**Bow-fronted bedside cabinet**

**Who and why**
- For buyers furnishing traditional bedrooms who want a drawer for small things, a cupboard for larger ones, and a top ready for their own stone slab.

**Look**
- Warm red-brown wood, on legs.
- Drawer and door flush in the frame and following one shallow curve, each with a rectangle of darker red wood. No hinge knuckles on show.

**Size and mass**
- Fits a space 450 mm wide and 450 mm deep, handles included.
- 700 to 870 mm high without the slab.
- At least 200 mm clear under the case.
- At most 17 kg without the slab.

**Use and loads**
- Slab (loose, up to 20 mm thick) and lamp: 250 N.
- Drawer: 2.5 kg inside, opens at least 200 mm, pull of 20 N or less.
- Cupboard: two levels, 4 kg on each, at least 150 mm high.
- Door: opens at least 120 degrees, stays shut by itself, opens with 15 N or less. Comes off with a hand tool.
- Fully open, the door takes 50 N pushed against its free edge at mid-height.
- Dragging: 150 N sideways at one foot.

**Environment**
- Heated bedroom, 30 to 70 % humidity; neither front may jam.
- Damp mopping: no bare wood in the lowest 20 mm.

**Volume and cost**
- 200 a year.
- Works cost of €420 or less; jigs and forms €1,500 in all.

**Maker**
- A small furniture workshop. Its lathe takes 500 mm between centres, and there is no money for dies.

# The design

## What the bedroom asks of the frame

The slab is a static load; the harder cases come from handling. Dragging puts 150 N at a foot. With a leg 230 mm long, that is 150 × 0.23 = 34.5 Nm at the top of the leg, and about 40 Nm at the rail joints above it. A push on the open door acts on a long lever against a short one at the hinge. Humidity moves solid wood across the grain, so wide parts must not be solid.

I set the case at 400 wide, 360 deep over the posts and 790 high. The bow adds 16 and the knob 24, so the depth is 400. The underside of the case is at 242.

## Choices that shape the cabinet

| Question | Chosen | Alternative | Why it loses |
|---|---|---|---|
| Legs | One piece with the posts | Separate turned legs on 25 mm spigots | They fit the lathe, but put a glued joint at the greatest moment: 34.5 Nm / 1,534 mm³ = 22 MPa, against 3.6 MPa in a 46 mm leg |
| Sides | 18 mm plywood | Solid boards | 264 mm of solid wood moves about 2.6 mm over four points of moisture, while the drawer's strips hold it across the grain |
| Drawer guidance | Waxed wooden runners | Metal side slides | About 13 mm lost on each side of a 304 mm opening, and more bought cost |
| Door hinge | Pivots in top and bottom edges | Butt hinges | Their knuckles would show |

## One curve for both fronts

A rise of 16 over the 304 mm opening gives a radius of (152² + 16²) / 32 = 730 mm. The face is at most 12 degrees off the grain, so rails, drawer front and door frame can be cut from solid. The wide door panel and its facing are pressed on forms, and the long banding is steamed to the curve.

The three front rails are 34 deep at the posts and 50 in the middle. Their flat rear faces support them while the bow is cut. The top and middle rails, 25 and 22 high, have twin tenons; the 47 mm bottom rail has one taller tenon.

## Posts and feet

The 48 mm post takes mortises 22.5 deep from the opening. The side's groove starts 25.9 from that face, so the two never meet. Each post is 787 long, too long for the lathe, so the router shapes the leg one half at a time. It tapers from 46 to 31 and ends in a 20.8 mm tip inside a brass ferrule. The ferrule keeps bare wood 25 mm off the floor.

## A drawer that runs on wood

The drawer slides on two beech runners level with the middle rail. Guides leave 1 mm of play each side. Bearers above the sides stop it tipping, and also carry the slab.

Drawer and contents weigh about 40 N. At 200 mm out, their centre lies some 53 mm in front of the rail, with 97 mm of the sides' top edges behind it. The bearers push down with 40 × 53 / 97 = 22 N, and the rail carries 62 N. At a friction of 0.15, that is 0.15 × 84 = 13 N, before rubbing on the guides.

The ash sides are 99.5 high under 1.5 mm of headroom. Four points of moisture swell them by about 99.5 × 0.0027 × 4 = 1.1 mm. That holds for sides fitted at 9 % moisture, as 70 % humidity brings wood to about 13 %. Fitted at the 6 % that 30 % humidity gives, they would swell 1.9 mm and jam, so the moisture at fitting must be fixed before release. Lapped dovetails pass the pull to the sides by their shape.

Left free, the drawer would come right out at 310 and drop its 4 kg on someone's feet. An M5 screw, threaded up through the middle rail from the cupboard, stops it at 205. It meets a beech block under the drawer bottom, 64.5 long and butted against the drawer back. If it met the back itself, the drawer would run on to 269.5. The push from above would then be 40 × 122.5 / 27.5 = 178 N, and sliding the drawer back in would take 0.15 × 396 = 59 N. A 150 N tug, 5 above the rail, bends the screw at 150 × 5 / 6.9 = 109 MPa, which its steel takes several times over.

## A flush door without knuckles

Each pivot is a 6 mm shoulder screw, tightened into a steel plate on the door and turning in a brass plate in the rail. The lower plates lie on each other, carry the door and set its 2 mm gap. A 3 mm hex key removes both screws.

The pivots stand 22.6 from the post. The stile's outer front corner swings on a radius of 21.4, so it passes with about 1.2 to spare. At 140 degrees the face lies on a bevelled land on the post. The 50 N push then gives 50 × 279 / 22.3 = 626 N there, or 0.8 MPa over 2.3 × 349 mm. Each pivot takes (626 − 50) / 2 = 288 N.

A bullet catch holds the door. Its dimple sits 1 mm ahead of the ball, so the ball draws the door onto its stop. The 10 N spring on a 30 degree slope gives 10 × tan 30° = 5.8 N before friction.

Both knobs are alike: a 22 mm head on a 9 mm neck, with a 12 mm long peg drawn into its socket by an M4 screw from inside.

## Materials and processes for 200 a year

| Pieces | Material | Process and what it asks |
|---|---|---|
| Posts | Cherry | Sawn and routed; round-ended mortises |
| Front rails, drawer front | Cherry | Joints cut while square, then bowed |
| Door stiles and rails | Cherry | Routed from solid; dowels, as tenons on a curved rail would be short-grained |
| Door stop | Cherry | Cut from bevelled strip |
| Banding | Mahogany | Sawn and mitred; long strips steamed |
| Back rails, bearers, runners, guides, drawer stops, stop block | Beech | Sawn; routed where jointed; running strips waxed |
| Drawer sides and back | Ash | Routed, waxed |
| Sides, back | Cherry-faced plywood | Sawn; sides routed, back drilled |
| Door panel, facing | Cherry-faced plywood | Plies pressed on forms |
| Floor, shelf, divider, dust panel, drawer bottom | Plywood | Sawn; edges machined to fixed tongues |
| Ferrules, knobs | Brass C360, blackened | Turned from bar; no dies |
| Rail plates | Brass C260 | Laser-cut, drilled in a jig |
| Door plates | Steel S235, zinc-plated | Sawn from flat bar, drilled and tapped |

Bought: dowels, wood screws, shoulder screws, catch with strike, knob screws and washers, stop screw, wall tie.

## Closing the case

1. Glue each side between its posts. Add ferrules, bearer, runner, guide and drawer stop.
2. Fit the pivot plates to the bottom and middle rails, and the catch to the middle rail.
3. Glue rails, floor and shelf into the left frame, then close with the right frame.
4. Slide divider and dust panel in from behind, then glue in the door stop.
5. Build the door, slide it in and insert the pivot screws, one from below and one through the drawer opening.
6. Build the drawer and slide it in. Reach in from behind and drive the stop screw up through the middle rail.
7. Glue and screw on the back, varnished beforehand except for its glued margin, in a rebate kept free of varnish. From then on the stop screw is reached through the open door.

## Check against the brief

| Target | Verdict |
|---|---|
| Space 450 × 450 | Met: 400 × 400 over bow and knob |
| Height 700–870 | Met: 790 |
| 200 clear below | Met: 242 |
| 17 kg | Met: 14.7 kg |
| Look | Met: flush fronts on one curve, mahogany banding, no knuckles |
| 250 N on top | Met by calculation: all of it at mid-span of the top rail gives 250 × 304 / 4 = 19 Nm, about 3.6 MPa of the 85 at which cherry breaks; all of it on one bearer's inner edge gives 250 × 42 = 10.5 Nm, about 0.4 MPa in the glue to the side, where cherry veneer holds about 4 across the grain |
| Drawer opens 200 | Met: 205, where a screw stops it |
| Drawer pull 20 N | To be tested: estimated at 13–17 N before rubbing on the guides, if wax keeps friction at 0.15 to 0.2 |
| Two levels, 150 high | Met: 166 and 178 |
| 4 kg on each level | Met: 40 N over a 356 mm span gives under 1 MPa in 9 mm plywood, which takes some 30 |
| Door opens 120° | Met: 140° |
| Stays shut, opens with 15 N | To be tested: estimated release at 9 N |
| Door comes off | Met: one 3 mm hex key, which first frees the drawer |
| 50 N on open door | Land met at 0.8 MPa, against about 4.8 to crush cherry sideways; wood screws at the pivots to be tested |
| 150 N at a foot | Leg under 4 MPa. The lower back rail's 8 × 27 tenon would see 41 MPa if it took the whole moment alone; joint to be tested |
| No jamming | To be tested: drawer 1.5 headroom against 1.1 swelling if fitted at 9 % moisture; door 1.7 gap at its free edge against about 0.7 |
| No bare wood below 20 | Met: 25 |
| €420, and €1,500 for jigs and forms | Not costed, which must be done for both sums before release; served by wooden runners, plywood, hidden beech, turned ferrules and bows cut from solid |

The cabinet has some weak spots. Without a slab, an estimated 70 N hung on the open door tips the cabinet, and 55 N if the loaded drawer is also 200 mm out. A small child weighs more than that, so a tie to the wall comes in the box: a strap for 300 N, at most 50 mm long as the space allows, and a 4 × 16 screw for the hole in the upper back rail. Of these, only the hole is in the model yet; the strap and screw must be added before release. The leaflet tells the buyer to choose the wall fixing by the wall. With a 25 kg child on the door's free edge, 288 in front of the feet, the strap carries (250 − 55) × 288 / 755 = 74 N. At 140 degrees the child also hangs outside the right feet, and the top leans some 25 mm before the strap holds it. The tie is still to be tested with that weight swinging, and it does nothing until the buyer fits it. Until then a tug on the drawer at its stop can tip the cabinet too: with door and loaded drawer open, 55 × 288 / 725 = 22 N at the knob is enough. That risk stays open; the leaflet must ask for the tie to be fitted before first use. Once fitted, the strap carries (150 − 22) × 725 / 755 = 123 N of a 150 N tug. The land widens the mouth of the hinge-side gap from 1.7 to 3.7 mm.

design.py (build123d, millimetres) builds the pieces and their assembly, and ends with product, the parts list, where each made piece names the folder of its shop programs. Its other words: bodies: what moves as one, the first standing still; joins: how the copies of a body hold; joints: a tree, each at 0 in the pose drawn; holds_by: the pair that keeps a setting, or hand, or load; stops: copies that meet at the end of a range; followers: pushed along until they touch; order: each copy with the way it comes from, and how far; show: about six seconds of the product at work; carries: the load of its use; yearly: how many are made in a year; spec: the ratings, loads, sizes and flows of such a product; aside: pushed off its place meanwhile. Part 1 of 2:

FILE: design.py
"""Bow-front bedside cabinet: a drawer over a cupboard, on four round legs. Each front has a knob, and the top is framed for a slab."""
from collections import namedtuple
from math import asin, cos, degrees, radians, sin, tan

from build123d import *


# Case. The front faces of the posts lie at y = 0.
WIDTH, DEPTH, HEIGHT = 400, 360, 790
POST, POST_R, ARRIS_R = 48, 12, 3
HALF = WIDTH / 2 - POST  # half of the opening
SPAN = DEPTH - 2 * POST  # between front and rear post
BOW = 16
BOW_R = (HALF**2 + BOW**2) / (2 * BOW)
BOW_Y = BOW_R - BOW  # centre of the bow
CASE_Z = 242  # underside of the case
FIT, SLACK = 0.1, 0.5  # glue line at each cheek, and room at the floor of a joint or at a sawn end
LEAD = 1  # lead-in on mortises and tongues
PLY, GROOVE = 6, 5  # thin panels and the depth of their grooves
PLY_TONGUE = 5  # their edges are sized, as 6 plywood comes from 5.4 to 6.5 thick

# Legs, each in one piece with its post. The four ferrules are alike.
LEG_H, LEG_TOP_D, LEG_FOOT_D, COVE_R = 230, 46, 31, 6
TIP_D, TIP_L, FERRULE_H = 21, 22, 25
TIP_ROOT_R = 3  # the tip keeps the cutter's radius, under the ferrule's chamfered mouth
FERRULE_FLOOR = 2
WAIST_D, WAIST_H, TOE_R, RIM_R = 25, 12, 2.5, 2
TOE_D, RIM_D = 27, 34

# Rails: underside, height, depth at the posts; then tenon rows, lower and upper shoulder
Rail = namedtuple("Rail", "z h depth rows under over")
RAIL_D, TOP_H, MIDDLE_Z, MIDDLE_H, BOTTOM_H = 34, 25, 642, 22, 47
BACK_RAIL_D, UPPER_BACK_H = 20, 55
TENON_T, TENON_L, CHEEK, SHOULDER, MORTISE_R = 8, 22, 6, 4, 3
OVERRUN = 2.4  # a mortise runs past its square tenon until the tenon's corners meet its radii
SINGLE, TWIN = (CHEEK,), (CHEEK, RAIL_D - CHEEK - TENON_T)
TOP = Rail(HEIGHT - TOP_H, TOP_H, RAIL_D, TWIN, SHOULDER, SHOULDER + MORTISE_R)
MIDDLE = Rail(MIDDLE_Z, MIDDLE_H, RAIL_D, TWIN, SHOULDER, SHOULDER)
BOTTOM = Rail(CASE_Z, BOTTOM_H, RAIL_D, SINGLE, SHOULDER, SHOULDER)
DUST_Z = TOP.z + (TOP.h - PLY_TONGUE) / 2
BACK_LAP, BACK_SUNK = 12, PLY + SLACK  # the rebate for the back
UPPER_BACK = Rail(DUST_Z - UPPER_BACK_H, UPPER_BACK_H, BACK_RAIL_D, SINGLE, BACK_LAP + SHOULDER, 4 * SHOULDER)
LOWER_BACK = Rail(CASE_Z, BOTTOM_H, BACK_RAIL_D, SINGLE, SHOULDER, BACK_LAP + SHOULDER)
BACK_PITCH = 180  # of its screws along the posts
TIE_Z, TIE_PILOT_D = 35, 2.8  # hole in the upper back rail for the wall tie's 4 x 16 screw
SILL_Z, RUN_Z = BOTTOM.z + BOTTOM.h, MIDDLE.z + MIDDLE.h

# Sides and what they carry
SIDE_T, SIDE_INSET = 18, 4
SIDE_X = WIDTH / 2 - SIDE_INSET - SIDE_T  # inner face
TONGUE_T, TONGUE_L = 9, 10
BOARD, BOARD_TONGUE, SHELF_Z, FLOOR_LAP = 9, 6, 455, 8  # floor and shelf
BEARER_W = 42
BEARER_X = SIDE_X - BEARER_W  # inner edge of bearers and runners
GUIDE_H, STOP_W, STOP_H = 12, HALF - BEARER_X, 15
DOWEL_D, DOWEL_L = 6, 25  # standard beech dowel
DOWEL_HOLE = DOWEL_L / 2 + SLACK
DOWEL_YS = (-100, 0, 100)

# Both fronts
KNOB_HOLE_D, KNOB_MOUTH_D = 13, 14.5
KNOB_SCREW_D, PEG_L = 4.5, 12  # each hole is the socket of a knob's peg; its floor is drilled for an M4 screw
BAND_W = 6.5  # inlaid banding

# Knobs: a screw from inside draws each peg onto the floor of its socket
KNOB_D, KNOB_OUT, KNOB_RIM_R, DOME_A = 22, 24, 3, 30  # head, how far it stands out of the front, its rim, and the slope at which the dome ends
NECK_D, NECK_R, NECK_ZS = 9, 3, (2, 8)  # the neck, its radii, and where the peg tapers into it
PEG_D, PEG_CHAMFER = KNOB_HOLE_D - 2 * FIT, 0.5
TAP_D, TAP_PITCH, TAP_L, TAP_HOLE_L = 4, 0.7, 12, 15  # M4 in the peg
DRAWER_SCREW_L, DOOR_SCREW_L, PAN_D, PAN_H = 30, 16, 8, 3.1  # ISO 7045 pan head screws M4
WASHER_BORE, WASHER_D, WASHER_T = 4.3, 12, 1  # ISO 7093 large washer M4

# Drawer
DRAWER_GAP, HEADROOM = 1, 1.5  # the headroom lets the sides swell
DRAWER_X, DRAWER_H = HALF - DRAWER_GAP, TOP.z - RUN_Z - HEADROOM
FRONT_T, DRAWER_SIDE_T, DRAWER_BACK_T = 18, 10, 14
DRAWER_L, BACK_DROP, BOTTOM_Z = 278, 5, 12  # inside length, air gap over the back, underside of the bottom's tongue
TAIL_ZS, TAIL_W, TAIL_L, TAIL_T = (18, 48, 78), 20, 10, 7
TAIL_SLOPE, SOCKET_R, ROOT_R = 8, 4, 1.5  # for an 82 degree dovetail cutter; roots and socket mouths are rounded alike
SOCKET_SPARE = 3.3  # a socket runs past its tail until the tail's corners meet its radii
ENTRY, RAMP_L = 2.5, 8  # lead-in on the back, and the ramps under the sides
DRAWER_KNOB_Z = 61
INLAY_X, INLAY_H = 132, 58
INLAY_T = 1.5
INLAY_R = 0.5  # the groove's corners keep the cutter's radius
INLAY_Z = (DRAWER_H + DRAWER_GAP - INLAY_H) / 2
INLAY_A = degrees(asin(INLAY_X / BOW_R))
DRAWER_OUT, STOP_SCREW_Y = 205, 24  # how far the drawer opens, and where its stop screw stands in the middle rail
STOP_SCREW_L, BUTTON_D, BUTTON_H = 30, 9.5, 2.75  # ISO 7380-1 button head screw M5, for the pivot screws' key
STOP_BLOCK_W, STOP_BLOCK_H = 30, 9  # under the drawer bottom

# Door
DOOR_GAP = 2
DOOR_Z, DOOR_H = SILL_Z + DOOR_GAP, MIDDLE.z - SILL_Z - 2 * DOOR_GAP
DOOR_T, FACING_T = 18, 4
STILE_W, DOOR_RAIL_H, FIELD_X = 44, 42, 107
FIELD_H = DOOR_H - 2 * DOOR_RAIL_H
FIELD_A = degrees(asin(FIELD_X / BOW_R))
DOOR_DOWELS = (10, 26)  # from the ends of the door
DOOR_KNOB_X, DOOR_KNOB_Z = 22, 204  # on the stile
DOOR_STOP_W, DOOR_STOP_Y = 12, 30
DOOR_SWING = 140.4  # until its face lies on the land
LAND_W, LAND_A = 2, 30  # width and slope of the bevel on the right post's edge, beside the door

# Pivots: a steel plate screwed to each end of the hinge stile, a brass plate in each rail, and a shoulder screw through both
PIVOT_X, PLATE_W, PROUD = 24, 10, DOOR_GAP / 2  # from the stile's inner edge; the two lower plates meet in the gap
DOOR_PLATE_T, DOOR_PLATE_XS = 4, (-8, 12)  # thickness, and its screws from the pivot
RAIL_PLATE_T, RAIL_PLATE_XS, RAIL_PLATE_L = 3, (-12, 12), 34
JOURNAL_D, JOURNAL_L, THREAD_D, THREAD_L = 6, 16, 5, 9.5  # ISO 7379 shoulder screw 6 x 16, M5
HEAD_D, HEAD_H, KEY_AF, KEY_DEPTH = 10, 4.5, 3, 2.5  # its head
JOURNAL_HOLE, HEAD_HOLE, HEAD_FLOOR = 7, 11, 13  # it touches no wood
SCREW_D, SHORT_SCREW_L, LONG_SCREW_L = 3, 16, 20  # countersunk wood screws
PILOT_D, CLEAR_D, SUNK = 2.1, 3.2, 0.2  # their holes, and how far the heads are sunk
SINK_D = 2 * (SCREW_D + SUNK)

# Bullet catch in the middle rail, and its strike on the catch stile
CATCH_X, CATCH_Y = 25, 10  # on the stile
CATCH_D, CATCH_L, CATCH_WALL, FLANGE_D, FLANGE_H = 10, 14, 1, 12, 0.5  # for a 10 bore
BALL_D, BALL_OUT, CATCH_LIP = 8, 3, 0.15  # how far the free ball stands out of the flange
STRIKE_L, STRIKE_W, STRIKE_T, STRIKE_SUNK, STRIKE_XS = 26, 14, 2.5, 2, (-9, 9)
DIMPLE_R, DIMPLE_SLOPE, STRIKE_RAMP = 4, 30, 4
DRAW = 1  # the dimple lies ahead of the ball, which so draws the door against its stop


def on_bow(angle, depth=0, z=0):
    """A place on the bowed face: x along it, y into the wood."""
    return Pos(0, BOW_Y, z) * Rot(0, 0, angle) * Pos(0, depth - BOW_R, 0)


def arc(length):
    """The angle that a length takes up along the bow."""
    return degrees(length / BOW_R)


HINGE = on_bow(FIELD_A) * Pos(PIVOT_X, DOOR_T / 2)
STRIKE = on_bow(-FIELD_A) * Pos(-CATCH_X, CATCH_Y - DRAW)
PIVOT, CATCH = HINGE.position, (STRIKE * Pos(0, DRAW)).position


def block(xs, ys, zs, mode=Mode.ADD):
    """A box between two values on each axis."""
    with Locations((min(xs), min(ys), min(zs))):
        return Box(*(abs(b - a) for a, b in (xs, ys, zs)), align=Align.MIN, mode=mode)


def cut(xs, ys, zs):
    block(xs, ys, zs, Mode.SUBTRACT)


def rout(xs, ys, zs, axis, radius):
    """A routed pocket: its corners along the axis keep the cutter's radius."""
    with BuildPart() as pocket:
        block(xs, ys, zs)
        fillet(pocket.edges().filter_by(axis), radius)
    add(pocket.part, mode=Mode.SUBTRACT)


def bore(at, along, d, depth):
    with Locations(Plane(at, z_dir=along)):
        Cylinder(d / 2, depth, align=(Align.CENTER, Align.CENTER, Align.MIN), mode=Mode.SUBTRACT)


def housing(start, thickness=PLY_TONGUE):
    """The two walls of the groove for a board."""
    return start - FIT, start + thickness + FIT


def curved(angle, depths, zs):
    """A board that follows the bow, to the angle each way, between two depths under the face."""
    start = Plane(on_bow(-angle))
    with BuildPart() as board:
        with BuildSketch(Plane(start.origin, x_dir=start.y_dir, z_dir=start.x_dir)):
            with Locations((sum(depths) / 2, sum(zs) / 2)):
                Rectangle(depths[1] - depths[0], zs[1] - zs[0])
        revolve(axis=Axis((0, BOW_Y, 0), (0, 0, 1)), revolution_arc=2 * angle)
    return board.part


def bowed(half, rear, zs):
    """A solid blank with a bowed face and a flat rear."""
    block((-half, half), (-BOW - 1, rear), zs)
    with Locations((0, BOW_Y, 0)):
        Cylinder(BOW_R, 2 * HEIGHT, rotation=(0, 0, 90), mode=Mode.INTERSECT)


def knob_hole(x, y, z):
    with Locations(Plane((x, y, z), z_dir=(0, -1, 0))):
        CounterSinkHole(KNOB_HOLE_D / 2, KNOB_MOUTH_D / 2, PEG_L, counter_sink_angle=90)
        Hole(KNOB_SCREW_D / 2)


# ---- Posts, which run on into the legs

FOOT_Z = FERRULE_H - TIP_L
TIP = (TIP_D / 2 - FIT, FOOT_Z), (TIP_D / 2 - FIT, FERRULE_H)
TAPER = (LEG_FOOT_D / 2, FERRULE_H), (LEG_TOP_D / 2, LEG_H)
BACK_ZS = LOWER_BACK.z + LOWER_BACK.h - BACK_LAP, UPPER_BACK.z + BACK_LAP


def mortises(rails, side):
    return [((0, side * (TENON_L + SLACK)), housing(y, TENON_T), (r.z + r.under - OVERRUN, r.z + r.h - r.over + OVERRUN)) for r in rails for y in r.rows]


def side_groove(side):
    xs = [side * x for x in housing(SIDE_X - HALF, TONGUE_T)]
    return xs, (POST - TONGUE_L - SLACK, POST), (CASE_Z - OVERRUN, HEIGHT + POST)


def back_rebate(side):
    return (-side * POST, side * BACK_LAP), (0, BACK_SUNK), BACK_ZS


def back_pilot(x, z):
    return (x, BACK_SUNK, z), (0, 1, 0), PILOT_D, SHORT_SCREW_L - PLY + SLACK


def post_pilots(side):
    return [back_pilot(side * BACK_LAP / 2, sum(BACK_ZS) / 2 + k * BACK_PITCH) for k in (-1, 0, 1)]


def post(side, rails, corner_r):
    """Origin: on the floor, where the show face meets the opening. The post lies toward side * x."""
    centre, diagonal = (side * POST / 2, POST / 2, 0), Axis((0, 0, 0), (side, -1, 0))
    with BuildPart() as part:
        block((0, side * POST), (0, POST), (FOOT_Z, HEIGHT))
        fillet(part.edges().filter_by(Axis.Z).sort_by(diagonal)[-1], corner_r)
        fillet(part.edges().filter_by(Axis.Z).sort_by(diagonal)[0], ARRIS_R)
        for mortise in mortises(rails, side):
            rout(*mortise, Axis.X, MORTISE_R)
        mouths = part.faces().sort_by(Axis((0, 0, 0), (side, 0, 0)))[0].inner_wires()
        chamfer(mouths.edges(), LEAD)
        with BuildSketch(Plane(centre, x_dir=(1, 0, 0), z_dir=(0, -1, 0))) as waste:
            Polygon((POST, FOOT_Z), (POST, LEG_H), *TAPER[::-1], *TIP[::-1], align=None)
            fillet(waste.vertices().sort_by_distance(TAPER[1])[0], COVE_R)
            fillet(waste.vertices().sort_by_distance(TIP[1])[0], TIP_ROOT_R)
        revolve(axis=Axis(centre, (0, 0, 1)), mode=Mode.SUBTRACT)
        rout(*side_groove(side), Axis.Y, MORTISE_R)
        if UPPER_BACK in rails:
            rout(*back_rebate(side), Axis.Y, MORTISE_R)
            for pilot in post_pilots(side):
                bore(*pilot)
    return part.part


def make_front_post_left():
    return post(-1, (TOP, MIDDLE, BOTTOM), POST_R)


def make_front_post_right():
    """The open door lies flat on the land."""
    with BuildPart() as part:
        add(post(1, (TOP, MIDDLE, BOTTOM), POST_R))
        with BuildSketch(Plane.XZ):
            with Locations((-SLACK, DOOR_Z + DOOR_H / 2)):
                SlotCenterToCenter(DOOR_H, 2 * (LAND_W + SLACK), rotation=90)
        extrude(amount=-LAND_W * tan(radians(LAND_A)) - FIT, taper=90 - LAND_A, mode=Mode.SUBTRACT)
    return part.part


def make_rear_post_left():
    return post(1, (UPPER_BACK, LOWER_BACK), ARRIS_R)


def make_rear_post_right():
    return post(-1, (UPPER_BACK, LOWER_BACK), ARRIS_R)


def make_ferrule():
    toe, waist, rim, top = TOE_D / 2, WAIST_D / 2, RIM_D / 2, FERRULE_H
    with BuildPart() as ferrule:
        with BuildSketch(Plane.XZ):
            with BuildLine():
                Line((0, 0), (toe - TOE_R, 0))
                RadiusArc((toe - TOE_R, 0), (toe, TOE_R), -TOE_R)
                Polyline((toe, TOE_R), (waist, 3 * TOE_R), (waist, WAIST_H))
                TangentArc((waist, WAIST_H), (rim - RIM_R, top - 2 * RIM_R), tangent=(0, 1))
                ThreePointArc((rim - RIM_R, top - 2 * RIM_R), (rim, top - RIM_R), (rim - RIM_R, top))
                Polyline((rim - RIM_R, top), (0, top), (0, 0))
            make_face()
        revolve(axis=Axis.Z)
        with Locations((0, 0, top)):
            CounterSinkHole(TIP_D / 2, TIP_D / 2 + TIP_ROOT_R, top - FERRULE_FLOOR, counter_sink_angle=90)
    return ferrule.part


# ---- Rails. Origin: the middle of the underside, in line with the posts' show faces.

def tenons(rail):
    for y in rail.rows:
        block((-HALF - TENON_L, HALF + TENON_L), (y, y + TENON_T), (rail.under, rail.h - rail.over))


def panel_groove(rail):
    return (-HALF, HALF), (RAIL_D - GROOVE, RAIL_D), housing((rail.h - PLY_TONGUE) / 2)


FLOOR_REBATE = (-HALF, HALF), (RAIL_D - FLOOR_LAP, RAIL_D), (BOTTOM.h - BOARD, BOTTOM.h)
UPPER_SEAT, LOWER_SEAT = (0, 1, RAIL_PLATE_T), (BOTTOM.h, -1, RAIL_PLATE_T - PROUD)  # the face, the way into the wood, the recess


def pivot_seat(z, way, depth):
    """Recess and pilot holes for a rail plate, and the pivot screw's way in from the far face."""
    face = Pos(0, 0, z) * HINGE
    with BuildSketch(face) as recess:
        SlotOverall(RAIL_PLATE_L + 2 * FIT, PLATE_W + 2 * FIT)
    extrude(recess.sketch, way * depth, mode=Mode.SUBTRACT)
    for x in RAIL_PLATE_XS:
        bore((face * Pos(x, 0)).position, (0, 0, way), PILOT_D, SHORT_SCREW_L + LEAD)
    with Locations(Plane(face.position + (0, 0, way * HEAD_FLOOR), z_dir=(0, 0, way))):
        CounterSinkHole(JOURNAL_HOLE / 2, HEAD_HOLE / 2, counter_sink_angle=118)


def make_top_rail():
    with BuildPart() as rail:
        bowed(HALF, RAIL_D, (0, TOP.h))
        tenons(TOP)
        cut(*panel_groove(TOP))
    return rail.part


def make_middle_rail():
    with BuildPart() as rail:
        bowed(HALF, RAIL_D, (0, MIDDLE.h))
        tenons(MIDDLE)
        cut(*panel_groove(MIDDLE))
        pivot_seat(*UPPER_SEAT)
        bore(CATCH, (0, 0, 1), CATCH_D, CATCH_L + LEAD)
        bore((0, STOP_SCREW_Y, 0), (0, 0, 1), THREAD_D, MIDDLE.h + LEAD)  # tapped M5 for the stop screw
    return rail.part


def make_bottom_rail():
    with BuildPart() as rail:
        bowed(HALF, RAIL_D, (0, BOTTOM.h))
        tenons(BOTTOM)
        cut(*FLOOR_REBATE)
        pivot_seat(*LOWER_SEAT)
    return rail.part


UPPER_REBATE = (-WIDTH, WIDTH), (0, BACK_SUNK), (0, BACK_LAP)
LOWER_REBATE = (-WIDTH, WIDTH), (0, BACK_SUNK), (LOWER_BACK.h - BACK_LAP, LOWER_BACK.h)
UPPER_PILOT, LOWER_PILOT = back_pilot(0, BACK_LAP / 2), back_pilot(0, LOWER_BACK.h - BACK_LAP / 2)
BEARER_SEATS = [((s * (BEARER_X - FIT), s * HALF), (0, BACK_RAIL_D), (TOP.z - UPPER_BACK.z, UPPER_BACK.h)) for s in (-1, 1)]


def make_upper_back_rail():
    with BuildPart() as rail:
        block((-HALF, HALF), (0, BACK_RAIL_D), (0, UPPER_BACK.h))
        tenons(UPPER_BACK)
        for room in (UPPER_REBATE, *BEARER_SEATS):
            cut(*room)
        bore(*UPPER_PILOT)
        bore((0, 0, TIE_Z), (0, 1, 0), TIE_PILOT_D, SHORT_SCREW_L)
    return rail.part


def make_lower_back_rail():
    with BuildPart() as rail:
        block((-HALF, HALF), (0, BACK_RAIL_D), (0, LOWER_BACK.h))
        tenons(LOWER_BACK)
        cut(*LOWER_REBATE)
        bore(*LOWER_PILOT)
    return rail.part


# ---- Sides and the strips on them. Origin: on the side's inner face, half way between the posts; +x is inward.

SIDE_YS, SIDE_ZS = (-SPAN / 2 - TONGUE_L, SPAN / 2 + TONGUE_L), (0, HEIGHT - CASE_Z)
SIDE_REBATES = [((-SIDE_T, -TONGUE_T), (s * SPAN / 2, s * SIDE_YS[1]), SIDE_ZS) for s in (-1, 1)]
SIDE_HOUSINGS = [((-GROOVE, 0), SIDE_YS, housing(z - CASE_Z, BOARD_TONGUE)) for z in (SILL_Z - BOARD, SHELF_Z)]
SIDE_DOWELS = [(0, y, rail.z + rail.h / 2 - CASE_Z) for rail in (TOP, MIDDLE) for y in DOWEL_YS]
BEARER_YS, RUNNER_YS = (RAIL_D + SLACK - DEPTH / 2, DEPTH / 2), (RAIL_D + SLACK - DEPTH / 2, DEPTH / 2 - RAIL_D - SLACK)


def make_side():
    with BuildPart() as side:
        block((-SIDE_T, 0), SIDE_YS, SIDE_ZS)
        for room in SIDE_REBATES + SIDE_HOUSINGS:
            cut(*room)
        for at in SIDE_DOWELS:
            bore(at, (-1, 0, 0), DOWEL_D, DOWEL_HOLE)
    return side.part


def strip_notches(thickness):
    return [((-POST, SIDE_X - HALF + FIT), (s * (SPAN / 2 - FIT), s * DEPTH), (-thickness / 2, thickness / 2)) for s in (-1, 1)]


def strip(ys, thickness):
    """Notched round the posts, grooved for a thin panel and dowelled to the side."""
    with BuildPart() as part:
        block((0, BEARER_W), ys, (-thickness / 2, thickness / 2))
        for notch in strip_notches(thickness):
            rout(*notch, Axis.Z, ARRIS_R)
        cut((BEARER_W - GROOVE, BEARER_W), ys, housing(-PLY_TONGUE / 2))
        for y in DOWEL_YS:
            bore((0, y, 0), (1, 0, 0), DOWEL_D, DOWEL_HOLE)
    return part.part


def make_bearer():
    return strip(BEARER_YS, TOP.h)


def make_runner():
    return strip(RUNNER_YS, MIDDLE.h)


def make_guide():
    with BuildPart() as guide:
        Box(SIDE_X - HALF, SPAN - 2 * SLACK, GUIDE_H)
    return guide.part


STOP_Y = FRONT_T + DRAWER_L + DRAWER_BACK_T  # also the stroke at which the drawer comes out, once its stop screw is undone
STOP_L = DEPTH / 2 + RUNNER_YS[1] - STOP_Y


def make_drawer_stop():
    with BuildPart() as stop:
        Box(STOP_W, STOP_L, STOP_H)
    return stop.part


# ---- Plywood panels

LAP = GROOVE - SLACK  # how far a panel enters its groove

BACK_Y = DEPTH - BACK_SUNK  # inner face of the back
BACK_X, BACK_H = HALF + BACK_LAP - LEAD, BACK_ZS[1] - BACK_ZS[0] - 2 * LEAD
BACK_SCREWS = [(s * (HALF + BACK_LAP / 2), k * BACK_PITCH) for s in (-1, 1) for k in (-1, 0, 1)] + [(0, s * (BACK_H / 2 + LEAD - BACK_LAP / 2)) for s in (-1, 1)]
FRONT_NOTCHES = [((s * (HALF - FIT), s * WIDTH), (0, POST + FIT), (0, BOARD)) for s in (-1, 1)]
REAR_NOTCHES = [((s * (HALF - FIT), s * WIDTH), (DEPTH - POST - FIT, DEPTH), (0, BOARD)) for s in (-1, 1)]

# Both side edges have a tongue, flush with the underside, and so have so many ends, the front one first
Panel = namedtuple("Panel", "half ys thickness tongue ends notches")
FLOOR = Panel(SIDE_X + LAP, (RAIL_D - FLOOR_LAP + SLACK, DEPTH - BACK_RAIL_D - SLACK), BOARD, BOARD_TONGUE, 0, FRONT_NOTCHES + REAR_NOTCHES)
SHELF = Panel(SIDE_X + LAP, (POST + SLACK, BACK_Y - SLACK), BOARD, BOARD_TONGUE, 0, REAR_NOTCHES)
DUST_PANEL = Panel(BEARER_X + LAP, (RAIL_D - LAP, DEPTH), PLY, PLY_TONGUE, 1, [])
DIVIDER = Panel(BEARER_X + LAP, (RAIL_D - LAP, BACK_Y - SLACK), PLY, PLY_TONGUE, 1, [])
DRAWER_BOTTOM = Panel(DRAWER_X - DRAWER_SIDE_T + LAP, (-LAP, DRAWER_L + LAP), PLY, PLY_TONGUE, 2, [])


def panel_rebates(p):
    zs, (front, rear) = (p.tongue, p.thickness), p.ys
    ends = [((-p.half, p.half), ys, zs) for ys in ((front, front + GROOVE), (rear - GROOVE, rear))]
    return [((s * (p.half - GROOVE), s * p.half), p.ys, zs) for s in (-1, 1)] + ends[:p.ends]

def panel(p):
    with BuildPart() as part:
        block((-p.half, p.half), p.ys, (0, p.thickness))
        for rebate in panel_rebates(p):
            cut(*rebate)
        tongues = part.edges().filter_by_position(Axis.Z, p.tongue - FIT, p.tongue + FIT).filter_by(lambda edge: edge.length > 2 * GROOVE)
        sides, ends = tongues.filter_by(Axis.Y).sort_by(Axis.X), tongues.filter_by(Axis.X).sort_by(Axis.Y)
        chamfer([sides[0], sides[-1], *(ends[k] for k in (0, -1)[:p.ends])], LEAD)
        for notch in p.notches:
            rout(*notch, Axis.Z, ARRIS_R)
    return part.part


def make_floor():
    return panel(FLOOR)


def make_shelf():
    return panel(SHELF)


def make_dust_panel():
    return panel(DUST_PANEL)


def make_divider():
    return panel(DIVIDER)


def make_drawer_bottom():
    return panel(DRAWER_BOTTOM)


def make_back():
    """Origin: the middle of its outer face."""
    with BuildPart() as back:
        block((-BACK_X, BACK_X), (-BACK_H / 2, BACK_H / 2), (-PLY, 0))
        with Locations(BACK_SCREWS):
            CounterSinkHole(CLEAR_D / 2, SINK_D / 2, counter_sink_angle=90)
    return back.part


# ---- Drawer. z = 0 is the underside of its sides.

SOCKET_L = TAIL_L + 2 * FIT
SOCKET_W = TAIL_W + 2 * FIT
SOCKET_X = DRAWER_X - TAIL_T - SOCKET_SPARE  # the round end lies hidden under the side's shoulder
TAIL_ROOT = TAIL_W / 2 - TAIL_L * tan(radians(TAIL_SLOPE))
TAIL_REBATES = [((TAIL_T, DRAWER_SIDE_T), (s * DRAWER_L / 2, s * (DRAWER_L / 2 + TAIL_L)), (0, DRAWER_H)) for s in (-1, 1)]


def drawer_joints(part, y):
    """Lapped dovetail sockets and the bottom's groove, in the inner face at y."""
    with BuildSketch(Plane.XZ.offset(SOCKET_L - y)) as floors:
        with Locations([(s * DRAWER_X, z) for s in (-1, 1) for z in TAIL_ZS]):
            RectangleRounded(2 * (DRAWER_X - SOCKET_X), SOCKET_W, SOCKET_R)
    extrude(floors.sketch, -SOCKET_L, taper=TAIL_SLOPE, mode=Mode.SUBTRACT)
    inner = part.faces().sort_by(Axis.Y)[-1].edges()
    fillet([edge for edge in inner if SOCKET_X < abs(edge.center().X) < DRAWER_X - FIT], ROOT_R)
    cut((-DRAWER_X, DRAWER_X), (y - GROOVE, y), housing(BOTTOM_Z))


def make_drawer_front():
    with BuildPart() as front:
        bowed(DRAWER_X, FRONT_T, (DRAWER_GAP, DRAWER_H))
        drawer_joints(front, FRONT_T)
        knob_hole(0, -BOW, DRAWER_KNOB_Z)
        with BuildPart(mode=Mode.SUBTRACT) as inlay:
            add(curved(INLAY_A, (-1, INLAY_T + FIT), (INLAY_Z, INLAY_Z + INLAY_H)))
            fillet(inlay.edges().sort_by(SortBy.LENGTH)[:4], INLAY_R)
            add(curved(INLAY_A - arc(BAND_W), (-2, DOOR_T), (INLAY_Z + BAND_W, INLAY_Z + INLAY_H - BAND_W)), mode=Mode.SUBTRACT)
    return front.part


def make_drawer_back():
    with BuildPart() as back:
        block((-DRAWER_X, DRAWER_X), (-DRAWER_BACK_T, 0), (DRAWER_GAP, DRAWER_H - BACK_DROP))
        chamfer(back.faces().sort_by(Axis.Y)[0].edges().sort_by(Axis.Z)[:3], ENTRY)
        drawer_joints(back, 0)
    return back.part


def make_drawer_side():
    y0, y1 = DRAWER_L / 2, DRAWER_L / 2 + TAIL_L
    with BuildPart() as side:
        with BuildSketch(Plane.YZ) as outline:
            Polygon((0, 0), (y0 - RAMP_L, 0), (y0, ENTRY), (y0, DRAWER_H), (0, DRAWER_H), align=None)
            with Locations([(0, z) for z in TAIL_ZS]):
                Polygon((y0, -TAIL_ROOT), (y1, -TAIL_W / 2), (y1, TAIL_W / 2), (y0, TAIL_ROOT), align=None)
            fillet(outline.vertices().group_by(Axis.X)[-2].sort_by(Axis.Y)[1:-1], ROOT_R)
            mirror(about=Plane.YZ)
        extrude(amount=DRAWER_SIDE_T)
        for rebate in TAIL_REBATES:
            cut(*rebate)
        cut((DRAWER_SIDE_T - GROOVE, DRAWER_SIDE_T), (-y1, y1), housing(BOTTOM_Z))
    return side.part


STOP_BLOCK_L = FRONT_T + DRAWER_L - DRAWER_OUT - STOP_SCREW_Y - THREAD_D / 2  # from the drawer back to where it meets the screw


def make_stop_block():
    with BuildPart() as part:
        Box(STOP_BLOCK_W, STOP_BLOCK_L, STOP_BLOCK_H)
    return part.part


# ---- Inlaid banding: mitred lengths, the outer edge of each on z = 0 or x = 0

def band(angle, thickness):
    with BuildPart() as part:
        add(curved(angle, (0, thickness), (FIT, BAND_W - FIT)))
        with BuildSketch(Plane(on_bow(-angle, -1) * Rot(90, 0, 0))):
            Polygon((FIT - LEAD, -LEAD), (BAND_W + FIT, BAND_W), (FIT - LEAD, BAND_W), align=None)
        end = extrude(amount=-thickness - 2, mode=Mode.SUBTRACT)
        mirror(end, Plane.YZ, mode=Mode.SUBTRACT)
    return part.part


def upright_band(length, thickness):
    outer, inner, end = FIT, BAND_W - FIT, length / 2 - FIT
    with BuildPart() as part:
        with BuildSketch(Plane.XZ):
            Polygon((outer, outer - end), (inner, inner - end), (inner, end - inner), (outer, end - outer), align=None)
        extrude(amount=thickness, dir=(0, 1, 0))
    return part.part


def make_drawer_band():
    return band(INLAY_A, INLAY_T)


def make_drawer_band_upright():
    return upright_band(INLAY_H, INLAY_T)


def make_door_band():
    return band(FIELD_A, FACING_T)


def make_door_band_upright():
    return upright_band(FIELD_H, FACING_T)


# ---- Door

STILE_DOWELS = [(0, DOOR_T / 2, z) for end in DOOR_DOWELS for z in (end, DOOR_H - end)]
PANEL_A, FACING_A = FIELD_A + arc(LAP), FIELD_A - arc(BAND_W)


def stile_groove(side):
    return (0, side * GROOVE), housing(FACING_T, PLY), (DOOR_RAIL_H - GROOVE - PLY / 2, DOOR_H - DOOR_RAIL_H + GROOVE + PLY / 2)


def stile(side):
    """Origin: at the foot, where the face meets the inner edge."""
    with BuildPart() as part:
        block((0, side * STILE_W), (0, DOOR_T), (0, DOOR_H))
        with Locations((0, BOW_R, 0)):
            Cylinder(BOW_R, 2 * HEIGHT, rotation=(0, 0, 90), mode=Mode.INTERSECT)
        rout(*stile_groove(side), Axis.X, MORTISE_R)
        for at in STILE_DOWELS:
            bore(at, (side, 0, 0), DOWEL_D, DOWEL_HOLE)
    return part.part


PLATE_SUNK = DOOR_PLATE_T - PROUD
STILE_ENDS = (0, 1), (DOOR_H, -1)  # each end, and the way into the wood
PLATE_GROOVES = [((0, STILE_W), housing((DOOR_T - PLATE_W) / 2, PLATE_W), (z, z + way * PLATE_SUNK)) for z, way in STILE_ENDS]
PLATE_HOLES = [((PIVOT_X + x, DOOR_T / 2, z + way * PLATE_SUNK), (0, 0, way), d, reach + LEAD - DOOR_PLATE_T) for z, way in STILE_ENDS
               for x, d, reach in ((0, THREAD_D + SLACK, THREAD_L), *((x, PILOT_D, LONG_SCREW_L) for x in DOOR_PLATE_XS))]
STRIKE_SEAT = [s * (STRIKE_L / 2 + ROOT_R) - CATCH_X for s in (-1, 1)], (DOOR_T - STRIKE_W - FIT, DOOR_T), (DOOR_H - STRIKE_SUNK, DOOR_H + POST)
STRIKE_HOLES = [((x - CATCH_X, CATCH_Y - DRAW, DOOR_H - STRIKE_SUNK), (0, 0, -1), PILOT_D, LONG_SCREW_L + LEAD - STRIKE_T) for x in STRIKE_XS]


def make_hinge_stile():
    with BuildPart() as part:
        add(stile(1))
        for groove in PLATE_GROOVES:
            cut(*groove)
        for hole in PLATE_HOLES:
            bore(*hole)
    return part.part


def make_catch_stile():
    with BuildPart() as part:
        add(stile(-1))
        knob_hole(-DOOR_KNOB_X, 0, DOOR_KNOB_Z)
        rout(*STRIKE_SEAT, Axis.Y, ROOT_R)
        for hole in STRIKE_HOLES:
            bore(*hole)
    return part.part


# Both ends of the door rail: where each dowel enters, and which way. The grooved edge is the upper one.
RAIL_DOWELS = [(on_bow(s * FIELD_A, DOOR_T / 2, z).position, Vector(-s, 0, 0).rotate(Axis.Z, s * FIELD_A)) for s in (-1, 1) for z in DOOR_DOWELS]


def make_door_rail():
    with BuildPart() as rail:
        add(curved(FIELD_A, (0, DOOR_T), (0, DOOR_RAIL_H)))
        add(curved(PANEL_A, housing(FACING_T, PLY), (DOOR_RAIL_H - GROOVE, DOOR_RAIL_H)), mode=Mode.SUBTRACT)
        for at, along in RAIL_DOWELS:
            bore(at, along, DOWEL_D, DOWEL_HOLE)
    return rail.part


def make_door_panel():
    return curved(PANEL_A, (FACING_T, FACING_T + PLY), (0, FIELD_H + 2 * LAP))


def make_door_facing():
    return curved(FACING_A, (0, FACING_T), (0, FIELD_H - 2 * BAND_W))


HEEL = on_bow(FIELD_A, DOOR_T).position
STOP_FACE = [(x, HEEL.Y + (HALF - x - HEEL.X) * tan(radians(FIELD_A))) for x in (0, DOOR_STOP_W)]  # bevelled to the stile's back
STOP_SECTION = [*STOP_FACE, (DOOR_STOP_W, DOOR_STOP_Y), (0, DOOR_STOP_Y)]


def make_door_stop():
    with BuildPart() as stop:
        with BuildSketch():
            Polygon(*STOP_SECTION, align=None)
        extrude(amount=DOOR_H)
    return stop.part


# ---- Fittings, each about its own z axis. A plate's bare face lies at z = 0.

def turned(outline):
    with BuildPart() as part:
        with BuildSketch(Plane.XZ):
            Polygon(*outline, align=None)
        revolve(axis=Axis.Z)
    return part.part


def screw_holes(xs):
    with Locations([(x, 0) for x in xs]):
        CounterSinkHole(CLEAR_D / 2, SINK_D / 2, counter_sink_angle=90)


def make_rail_plate():
    with BuildPart() as plate:
        with BuildSketch():
            SlotOverall(RAIL_PLATE_L, PLATE_W)
        extrude(amount=-RAIL_PLATE_T)
        Hole((JOURNAL_D + FIT) / 2)
        screw_holes(RAIL_PLATE_XS)
    return plate.part


def make_door_plate():
    """Tapped M5 for the pivot screw, whose shoulder is tightened against it."""
    with BuildPart() as plate:
        block((SLACK - PIVOT_X, STILE_W - PIVOT_X - SLACK), (-PLATE_W / 2, PLATE_W / 2), (-DOOR_PLATE_T, 0))
        Hole(THREAD_D / 2)
        screw_holes(DOOR_PLATE_XS)
    return plate.part


def make_pivot_screw():
    thread, journal, head, top = THREAD_D / 2, JOURNAL_D / 2, HEAD_D / 2, JOURNAL_L + HEAD_H
    with BuildPart() as screw:
        add(turned([(0, -THREAD_L), (thread - SLACK, -THREAD_L), (thread, SLACK - THREAD_L), (thread, 0), (journal, 0),
                    (journal, JOURNAL_L), (head, JOURNAL_L), (head, top), (0, top)]))
        with BuildSketch(Plane.XY.offset(top)):
            RegularPolygon(KEY_AF / 2, 6, major_radius=False)
        extrude(amount=-KEY_DEPTH, mode=Mode.SUBTRACT)
    return screw.part


def wood_screw(length):
    r = SCREW_D / 2
    return turned([(0, -length), (FIT, -length), (r, 1.2 * SCREW_D - length), (r, -r), (SCREW_D, 0), (0, 0)])


def make_short_screw():
    return wood_screw(SHORT_SCREW_L)


def make_long_screw():
    return wood_screw(LONG_SCREW_L)


DOME_R = (KNOB_D / 2 - KNOB_RIM_R) / sin(radians(DOME_A)) + KNOB_RIM_R
DOME_EDGE = DOME_R * sin(radians(DOME_A)), KNOB_OUT - DOME_R * (1 - cos(radians(DOME_A)))
KNOB_RIM_Z = DOME_EDGE[1] - KNOB_RIM_R * cos(radians(DOME_A))  # where the head is widest


def make_knob():
    """Origin: in the face of the front. The fingers pull behind the head."""
    peg, neck, head, under = PEG_D / 2, NECK_D / 2, KNOB_D / 2, KNOB_RIM_Z - KNOB_RIM_R
    with BuildPart() as knob:
        with BuildSketch(Plane.XZ) as outline:
            with BuildLine():
                Polyline((0, KNOB_OUT), (0, -PEG_L), (peg, -PEG_L), (peg, NECK_ZS[0]), (neck, NECK_ZS[1]), (neck, under), (head - KNOB_RIM_R, under))
                ThreePointArc((head - KNOB_RIM_R, under), (head, KNOB_RIM_Z), DOME_EDGE)
                RadiusArc(DOME_EDGE, (0, KNOB_OUT), -DOME_R)
            make_face()
            fillet(outline.vertices().group_by(Axis.X)[1], NECK_R)
        revolve(axis=Axis.Z)
        chamfer(knob.edges().filter_by(GeomType.CIRCLE).sort_by(Axis.Z)[0], PEG_CHAMFER)
        with Locations(Plane((0, 0, -PEG_L), z_dir=(0, 0, -1))):
            CounterSinkHole(TAP_D / 2, TAP_D / 2 + PEG_CHAMFER / 2, TAP_L, counter_sink_angle=90)
            Hole((TAP_D - TAP_PITCH) / 2, TAP_HOLE_L)
    return knob.part


def pan_screw(length):
    """Drawn without its cross recess"""
    r, head = TAP_D / 2, PAN_D / 2
    with BuildPart() as screw:
        add(turned([(0, -length), (r - SLACK, -length), (r, SLACK - length), (r, 0), (head, 0), (head, PAN_H), (0, PAN_H)]))
        fillet(screw.edges().sort_by(Axis.Z)[-1], PAN_H / 2)
    return screw.part


def make_drawer_knob_screw():
    return pan_screw(DRAWER_SCREW_L)


def make_door_knob_screw():
    return pan_screw(DOOR_SCREW_L)


def make_stop_screw():
    """Drawn without its hex socket"""
    r, head = THREAD_D / 2, BUTTON_D / 2
    return turned([(0, -STOP_SCREW_L), (r - SLACK, -STOP_SCREW_L), (r, SLACK - STOP_SCREW_L), (r, 0), (head, 0), (head / 2, BUTTON_H), (0, BUTTON_H)])


def make_knob_washer():
    with BuildPart() as washer:
        Cylinder(WASHER_D / 2, WASHER_T, align=(Align.CENTER, Align.CENTER, Align.MIN))
        Hole(WASHER_BORE / 2)
    return washer.part


def make_dowel():
    r, end = (DOWEL_D - FIT / 2) / 2, DOWEL_L / 2
    return turned([(0, -end), (r - SLACK, -end), (r, SLACK - end), (r, end - SLACK), (r - SLACK, end), (0, end)])


def make_catch_sleeve():
    """Its flange bears on the rail. The rolled mouth keeps the ball in; the spring behind it is part of the unit."""
    r, room, flange = (CATCH_D - FIT / 2) / 2, BALL_D / 2 + FIT / 2, FLANGE_D / 2
    return turned([(room - CATCH_LIP, -FLANGE_H), (flange, -FLANGE_H), (flange, 0), (r, 0), (r, CATCH_L), (0, CATCH_L),
                   (0, CATCH_L - CATCH_WALL), (room, CATCH_L - CATCH_WALL), (room, 0)])


def make_catch_ball():
    with BuildPart() as ball:
        Sphere(BALL_D / 2)
    return ball.part


def make_strike():
    """The ramp at its rear lifts the ball, and the dimple holds it."""
    rear = DOOR_T - CATCH_Y + DRAW
    with BuildPart() as strike:
        with BuildSketch(Plane.YZ):
            Polygon((rear - STRIKE_W, -STRIKE_T), (rear, -STRIKE_T), (rear, -STRIKE_SUNK), (rear - STRIKE_RAMP, 0), (rear - STRIKE_W, 0), align=None)
        extrude(amount=STRIKE_L / 2, both=True)
        CounterSinkHole(DRAW, DIMPLE_R, counter_sink_angle=180 - 2 * DIMPLE_SLOPE)
        screw_holes(STRIKE_XS)
    return strike.part


STRIKE_Z = DOOR_Z + DOOR_H - STRIKE_SUNK + STRIKE_T
BALL_Z = STRIKE_Z + BALL_D / 2 / cos(radians(DIMPLE_SLOPE)) - (DIMPLE_R - DRAW) * tan(radians(DIMPLE_SLOPE))  # on the dimple's rear flank
BALL_LIFT = BALL_Z - BALL_D / 2 - (MIDDLE.z - FLANGE_H - BALL_OUT)  # how far the shut door holds it in

if __name__ == "__main__":
    ferrule, side, bearer, runner, guide, stop = make_ferrule(), make_side(), make_bearer(), make_runner(), make_guide(), make_drawer_stop()
    drawer_side, door_rail, dowel = make_drawer_side(), make_door_rail(), make_dowel()
    rail_plate, door_plate, pivot_screw, short_screw, long_screw = make_rail_plate(), make_door_plate(), make_pivot_screw(), make_short_screw(), make_long_screw()
    drawer_band, drawer_upright, door_band, door_upright = make_drawer_band(), make_drawer_band_upright(), make_door_band(), make_door_band_upright()
    knob, knob_washer = make_knob(), make_knob_washer()
    about, over, across, down = Rot(0, 0, 180), Rot(0, 180, 0), Rot(0, 90, 0), Rot(180, 0, 0)
    feet = [Pos(s * (WIDTH - POST) / 2, y) for s in (-1, 1) for y in (POST / 2, DEPTH - POST / 2)]
    hands = ((-1, Rot()), (1, over))
    field_z = DOOR_Z + DOOR_RAIL_H
    on_back, on_strike = Pos(0, BACK_Y + PLY, sum(BACK_ZS) / 2) * Rot(-90, 0, 0), Pos(0, 0, STRIKE_Z) * STRIKE
    on_rails = [Pos(0, 0, SILL_Z + PROUD) * HINGE, Pos(0, 0, MIDDLE.z) * HINGE * down]
    on_stile = [Pos(0, 0, DOOR_Z - PROUD) * HINGE * down, Pos(0, 0, DOOR_Z + DOOR_H + PROUD) * HINGE]
    on_fronts = [place * Rot(90, 0, 0) for place in (on_bow(0, 0, RUN_Z + DRAWER_KNOB_Z), on_bow(-FIELD_A, 0, DOOR_Z + DOOR_KNOB_Z) * Pos(-DOOR_KNOB_X, 0))]
    in_drawer, in_door = (place * down * Pos(0, 0, thickness) for place, thickness in zip(on_fronts, (BOW + FRONT_T, DOOR_T)))
    assembly = Compound(children=[
        Pos(-HALF, 0) * make_front_post_left(),  # Front post left-1
        Pos(HALF, 0) * make_front_post_right(),  # Front post right-1
        Pos(-HALF, DEPTH) * about * make_rear_post_left(),  # Rear post left-1
        Pos(HALF, DEPTH) * about * make_rear_post_right(),  # Rear post right-1
        *[foot * ferrule for foot in feet],  # Ferrule
        Pos(0, 0, TOP.z) * make_top_rail(),  # Top rail-1
        Pos(0, 0, MIDDLE.z) * make_middle_rail(),  # Middle rail-1

        Pos(0, 0, BOTTOM.z) * make_bottom_rail(),  # Bottom rail-1
        Pos(0, DEPTH, UPPER_BACK.z) * about * make_upper_back_rail(),  # Upper back rail-1
        Pos(0, DEPTH, LOWER_BACK.z) * about * make_lower_back_rail(),  # Lower back rail-1
        Pos(-SIDE_X, DEPTH / 2, CASE_Z) * side,  # Side-1
        Pos(SIDE_X, DEPTH / 2, CASE_Z) * about * side,  # Side-2
        *[Pos(s * SIDE_X, DEPTH / 2, TOP.z + TOP.h / 2) * turn * bearer for s, turn in hands],  # Bearer
        *[Pos(s * SIDE_X, DEPTH / 2, MIDDLE.z + MIDDLE.h / 2) * turn * runner for s, turn in hands],  # Runner
        *[Pos(s * (SIDE_X + HALF) / 2, DEPTH / 2, RUN_Z + GUIDE_H / 2) * guide for s in (-1, 1)],  # Guide
        *[Pos(s * (BEARER_X + STOP_W / 2), STOP_Y + STOP_L / 2, RUN_Z + STOP_H / 2) * stop for s in (-1, 1)],  # Drawer stop
        *[Pos(s * SIDE_X, DEPTH / 2 + y, CASE_Z + z) * across * dowel for s in (-1, 1) for _, y, z in SIDE_DOWELS],  # Dowel
        Pos(0, 0, SILL_Z - BOARD) * make_floor(),  # Floor-1

        Pos(0, 0, SHELF_Z) * make_shelf(),  # Shelf-1
        Pos(0, 0, MIDDLE.z + (MIDDLE.h - PLY_TONGUE) / 2) * make_divider(),  # Divider-1
        Pos(0, 0, DUST_Z) * make_dust_panel(),  # Dust panel-1
        on_back * make_back(),  # Back-1
        Pos(-HALF, 0, DOOR_Z) * make_door_stop(),  # Door stop-1
        Pos(0, 0, RUN_Z) * make_drawer_front(),  # Drawer front-1
        Pos(0, FRONT_T + DRAWER_L, RUN_Z) * about * make_drawer_back(),  # Drawer back-1
        Pos(-DRAWER_X, FRONT_T + DRAWER_L / 2, RUN_Z) * drawer_side,  # Drawer side-1
        Pos(DRAWER_X, FRONT_T + DRAWER_L / 2, RUN_Z) * about * drawer_side,  # Drawer side-2
        Pos(0, FRONT_T, RUN_Z + BOTTOM_Z + PLY_TONGUE) * over * make_drawer_bottom(),  # Drawer bottom-1
        Pos(0, FRONT_T + DRAWER_L - STOP_BLOCK_L / 2, RUN_Z + BOTTOM_Z + PLY_TONGUE - PLY - STOP_BLOCK_H / 2) * make_stop_block(),  # Stop block-1
        *[Pos(0, 0, RUN_Z + INLAY_Z + (1 + s) * INLAY_H / 2) * turn * drawer_band for s, turn in hands],  # Drawer band
        *[on_bow(s * INLAY_A, 0, RUN_Z + INLAY_Z + INLAY_H / 2) * turn * drawer_upright for s, turn in hands],  # Drawer band upright
        on_bow(-FIELD_A, 0, DOOR_Z) * make_catch_stile(),  # Catch stile-1
        on_bow(FIELD_A, 0, DOOR_Z) * make_hinge_stile(),  # Hinge stile-1
        *[Pos(0, 0, DOOR_Z + (1 + s) * DOOR_H / 2) * turn * door_rail for s, turn in hands],  # Door rail
        *[on_bow(s * FIELD_A, y, DOOR_Z + z) * across * dowel for s in (-1, 1) for _, y, z in STILE_DOWELS],  # Dowel
        Pos(0, 0, field_z - LAP) * make_door_panel(),  # Door panel-1
        Pos(0, 0, field_z + BAND_W) * make_door_facing(),  # Door facing-1
        *[Pos(0, 0, field_z + (1 + s) * FIELD_H / 2) * turn * door_band for s, turn in hands],  # Door band
        *[on_bow(s * FIELD_A, 0, field_z + FIELD_H / 2) * turn * door_upright for s, turn in hands],  # Door band upright
        *[place * rail_plate for place in on_rails],  # Rail plate
        *[place * Pos(x, 0, -SUNK) * short_screw for place in on_rails for x in RAIL_PLATE_XS],  # Short screw
        *[on_back * Pos(x, y, -SUNK) * short_screw for x, y in BACK_SCREWS],  # Short screw
        *[place * door_plate for place in on_stile],  # Door plate
        *[place * Pos(x, 0, -SUNK) * long_screw for place in on_stile for x in DOOR_PLATE_XS],  # Long screw
        *[place * pivot_screw for place in on_stile],  # Pivot screw
        Pos(CATCH + (0, 0, MIDDLE.z)) * make_catch_sleeve(),  # Catch sleeve-1
        Pos(CATCH + (0, 0, BALL_Z)) * make_catch_ball(),  # Catch ball-1
        on_strike * make_strike(),  # Strike-1
        *[on_strike * Pos(x, 0, -SUNK) * long_screw for x in STRIKE_XS],  # Long screw
        *[place * knob for place in on_fronts],  # Knob
        *[place * knob_washer for place in (in_drawer, in_door)],  # Knob washer
        in_drawer * Pos(0, 0, WASHER_T) * make_drawer_knob_screw(),  # Drawer knob screw-1
        in_door * Pos(0, 0, WASHER_T) * make_door_knob_screw(),  # Door knob screw-1
        Pos(0, STOP_SCREW_Y, MIDDLE.z) * down * make_stop_screw(),  # Stop screw-1
    ])

AMBER = "#8f4312 cherry"  # the plywood is cherry-faced, and all is sanded flush, stained and varnished after gluing, not piece by piece; only the back, which goes on last, is varnished apart
MADE = {  # material and finish
    ("cherry", AMBER): ["Front post left", "Front post right", "Rear post left", "Rear post right", "Top rail", "Middle rail", "Bottom rail",
                        "Drawer front", "Catch stile", "Hinge stile", "Door rail", "Door stop"],
    ("mahogany", "#7c2c10 mahogany"): ["Drawer band", "Drawer band upright", "Door band", "Door band upright"],
    ("beech", "beech"): ["Upper back rail", "Lower back rail", "Drawer stop", "Stop block"],
    ("beech", "waxed beech"): ["Bearer", "Runner", "Guide"],
    ("ash", "waxed ash"): ["Drawer side", "Drawer back"],
    ("plywood", AMBER): ["Side", "Back", "Door panel", "Door facing"],
    ("plywood", "beech"): ["Floor", "Shelf", "Divider", "Dust panel", "Drawer bottom"],
    ("brass C360", "#54443a blackened brass"): ["Ferrule", "Knob"],
    ("brass C260", "brass"): ["Rail plate"],
    ("mild steel S235", "zinc steel"): ["Door plate"],
}
BULLET_CATCH = "flanged bullet catch 10 x 14, ball 8, spring 10 N"
LEFT, RIGHT, FRONT, REAR, ABOVE, BELOW = [-1, 0, 0], [1, 0, 0], [0, -1, 0], [0, 1, 0], [0, 0, 1], [0, 0, -1]


def copies(piece, first, last):
    return [f"{piece}-{n}" for n in range(first, last + 1)]


def put(names, way, travel):
    return {"put": names if isinstance(names, list) else [names], "from": list(way), "travel": travel}


def glue(piece, *others):
    return [[piece, other, "glue"] for other in others]


def frame_joins(n, hand):
    """Dust panel and divider lie dry in the grooves of bearer and runner, which swell toward them."""
    front, rear, side = f"Front post {hand}-1", f"Rear post {hand}-1", f"Side-{n}"
    upper, lower = copies("Dowel", 6 * n - 5, 6 * n - 3), copies("Dowel", 6 * n - 2, 6 * n)
    return [*glue(front, side, f"Ferrule-{2 * n - 1}", "Top rail-1", "Middle rail-1", "Bottom rail-1"),
            *glue(rear, side, f"Ferrule-{2 * n}", "Upper back rail-1", "Lower back rail-1", "Back-1", f"Drawer stop-{n}"),
            *glue(side, f"Bearer-{n}", f"Runner-{n}", "Floor-1", "Shelf-1", *upper, *lower),
            *glue(f"Bearer-{n}", "Upper back rail-1", *upper),
            *glue(f"Runner-{n}", f"Guide-{n}", f"Drawer stop-{n}", *lower)]


def frame_steps(n, hand, inside):
    return {"group": f"{hand} frame", "steps": [
        {"put": [f"Side-{n}"]}, put(f"Front post {hand}-1", FRONT, 20), put(f"Rear post {hand}-1", REAR, 20),
        put(copies("Ferrule", 2 * n - 1, 2 * n), BELOW, 30),
        put(copies("Dowel", 6 * n - 5, 6 * n), inside, 45), put([f"Bearer-{n}", f"Runner-{n}"], inside, 50),
        put(f"Guide-{n}", inside, 50), put(f"Drawer stop-{n}", inside, 30)]}


def along_bow(side):
    return Vector(side, 0, 0).rotate(Axis.Z, side * FIELD_A)


def inlay_steps(front, angle):
    uprights = [put(f"{front} band upright-{n}", Vector(FRONT).rotate(Axis.Z, s * angle), 10) for n, s in ((1, -1), (2, 1))]
    return [*uprights, put(copies(f"{front} band", 1, 2), FRONT, 20)]


def knob_steps(n, front, angle):
    """The knobs go on after the varnish."""
    out, inside = (Vector(way).rotate(Axis.Z, angle) for way in (FRONT, REAR))
    return [put(f"Knob-{n}", out, 20), put(f"Knob washer-{n}", inside, 10), put(f"{front} knob screw-1", inside, 35)]


DRAWER = ["Drawer front-1", "Drawer back-1", "Drawer bottom-1", *copies("Drawer side", 1, 2), *copies("Drawer band", 1, 2), *copies("Drawer band upright", 1, 2),
          "Stop block-1", "Knob-1", "Knob washer-1", "Drawer knob screw-1"]
DOOR = ["Hinge stile-1", "Catch stile-1", "Door panel-1", "Door facing-1", "Strike-1", *copies("Door rail", 1, 2), *copies("Dowel", 13, 20),
        *copies("Door band", 1, 2), *copies("Door band upright", 1, 2), *copies("Door plate", 1, 2), *copies("Long screw", 1, 6), *copies("Pivot screw", 1, 2),
        "Knob-2", "Knob washer-2", "Door knob screw-1"]

product = {
    "name": "Bow-front bedside cabinet",
    "yearly": 200,
    "pieces": {
        **{name: {"folder": name.lower().replace(" ", "_"), "material": material, "finish": finish} for (material, finish), names in MADE.items() for name in names},
        "Dowel": {"bought": "fluted beech dowel 6 x 25", "material": "beech", "finish": "beech", "grams": 0.5},  # drawn without its flutes
        "Short screw": {"bought": f"WOOD {SCREW_D}x{SHORT_SCREW_L}"},
        "Long screw": {"bought": f"WOOD {SCREW_D}x{LONG_SCREW_L}"},
        "Pivot screw": {"bought": "ISO 7379 hex socket shoulder screw 6 x 16, M5", "material": "steel", "finish": "blackened steel", "grams": 7,
                        "threads": [{"male": True, "d": THREAD_D, "pitch": 0.8, "from": [0, 0, 0], "to": [0, 0, -THREAD_L]}]},
        "Strike": {"bought": "strike plate 26 x 14 of the bullet catch", "material": "brass", "finish": "brass", "grams": 6},
        "Catch sleeve": {"bought": BULLET_CATCH, "material": "brass", "finish": "brass", "grams": 4},
        "Catch ball": {"bought": BULLET_CATCH, "material": "steel", "finish": "steel", "grams": 2},
        "Drawer knob screw": {"bought": f"ISO7045 M{TAP_D}x{DRAWER_SCREW_L}"},
        "Door knob screw": {"bought": f"ISO7045 M{TAP_D}x{DOOR_SCREW_L}"},
        "Knob washer": {"bought": "ISO 7093 large washer M4, 4.3 x 12 x 1", "material": "steel", "finish": "zinc steel", "grams": 0.8},
        "Stop screw": {"bought": "ISO 7380-1 hex socket button head screw M5 x 30", "material": "steel", "finish": "zinc steel", "grams": 5,
                       "threads": [{"male": True, "d": THREAD_D, "pitch": 0.8, "from": [0, 0, 0], "to": [0, 0, -STOP_SCREW_L]}]},
    },
    "bodies": {"case": ["Front post left-1"], "drawer": DRAWER, "door": DOOR, "ball": ["Catch ball-1"]},
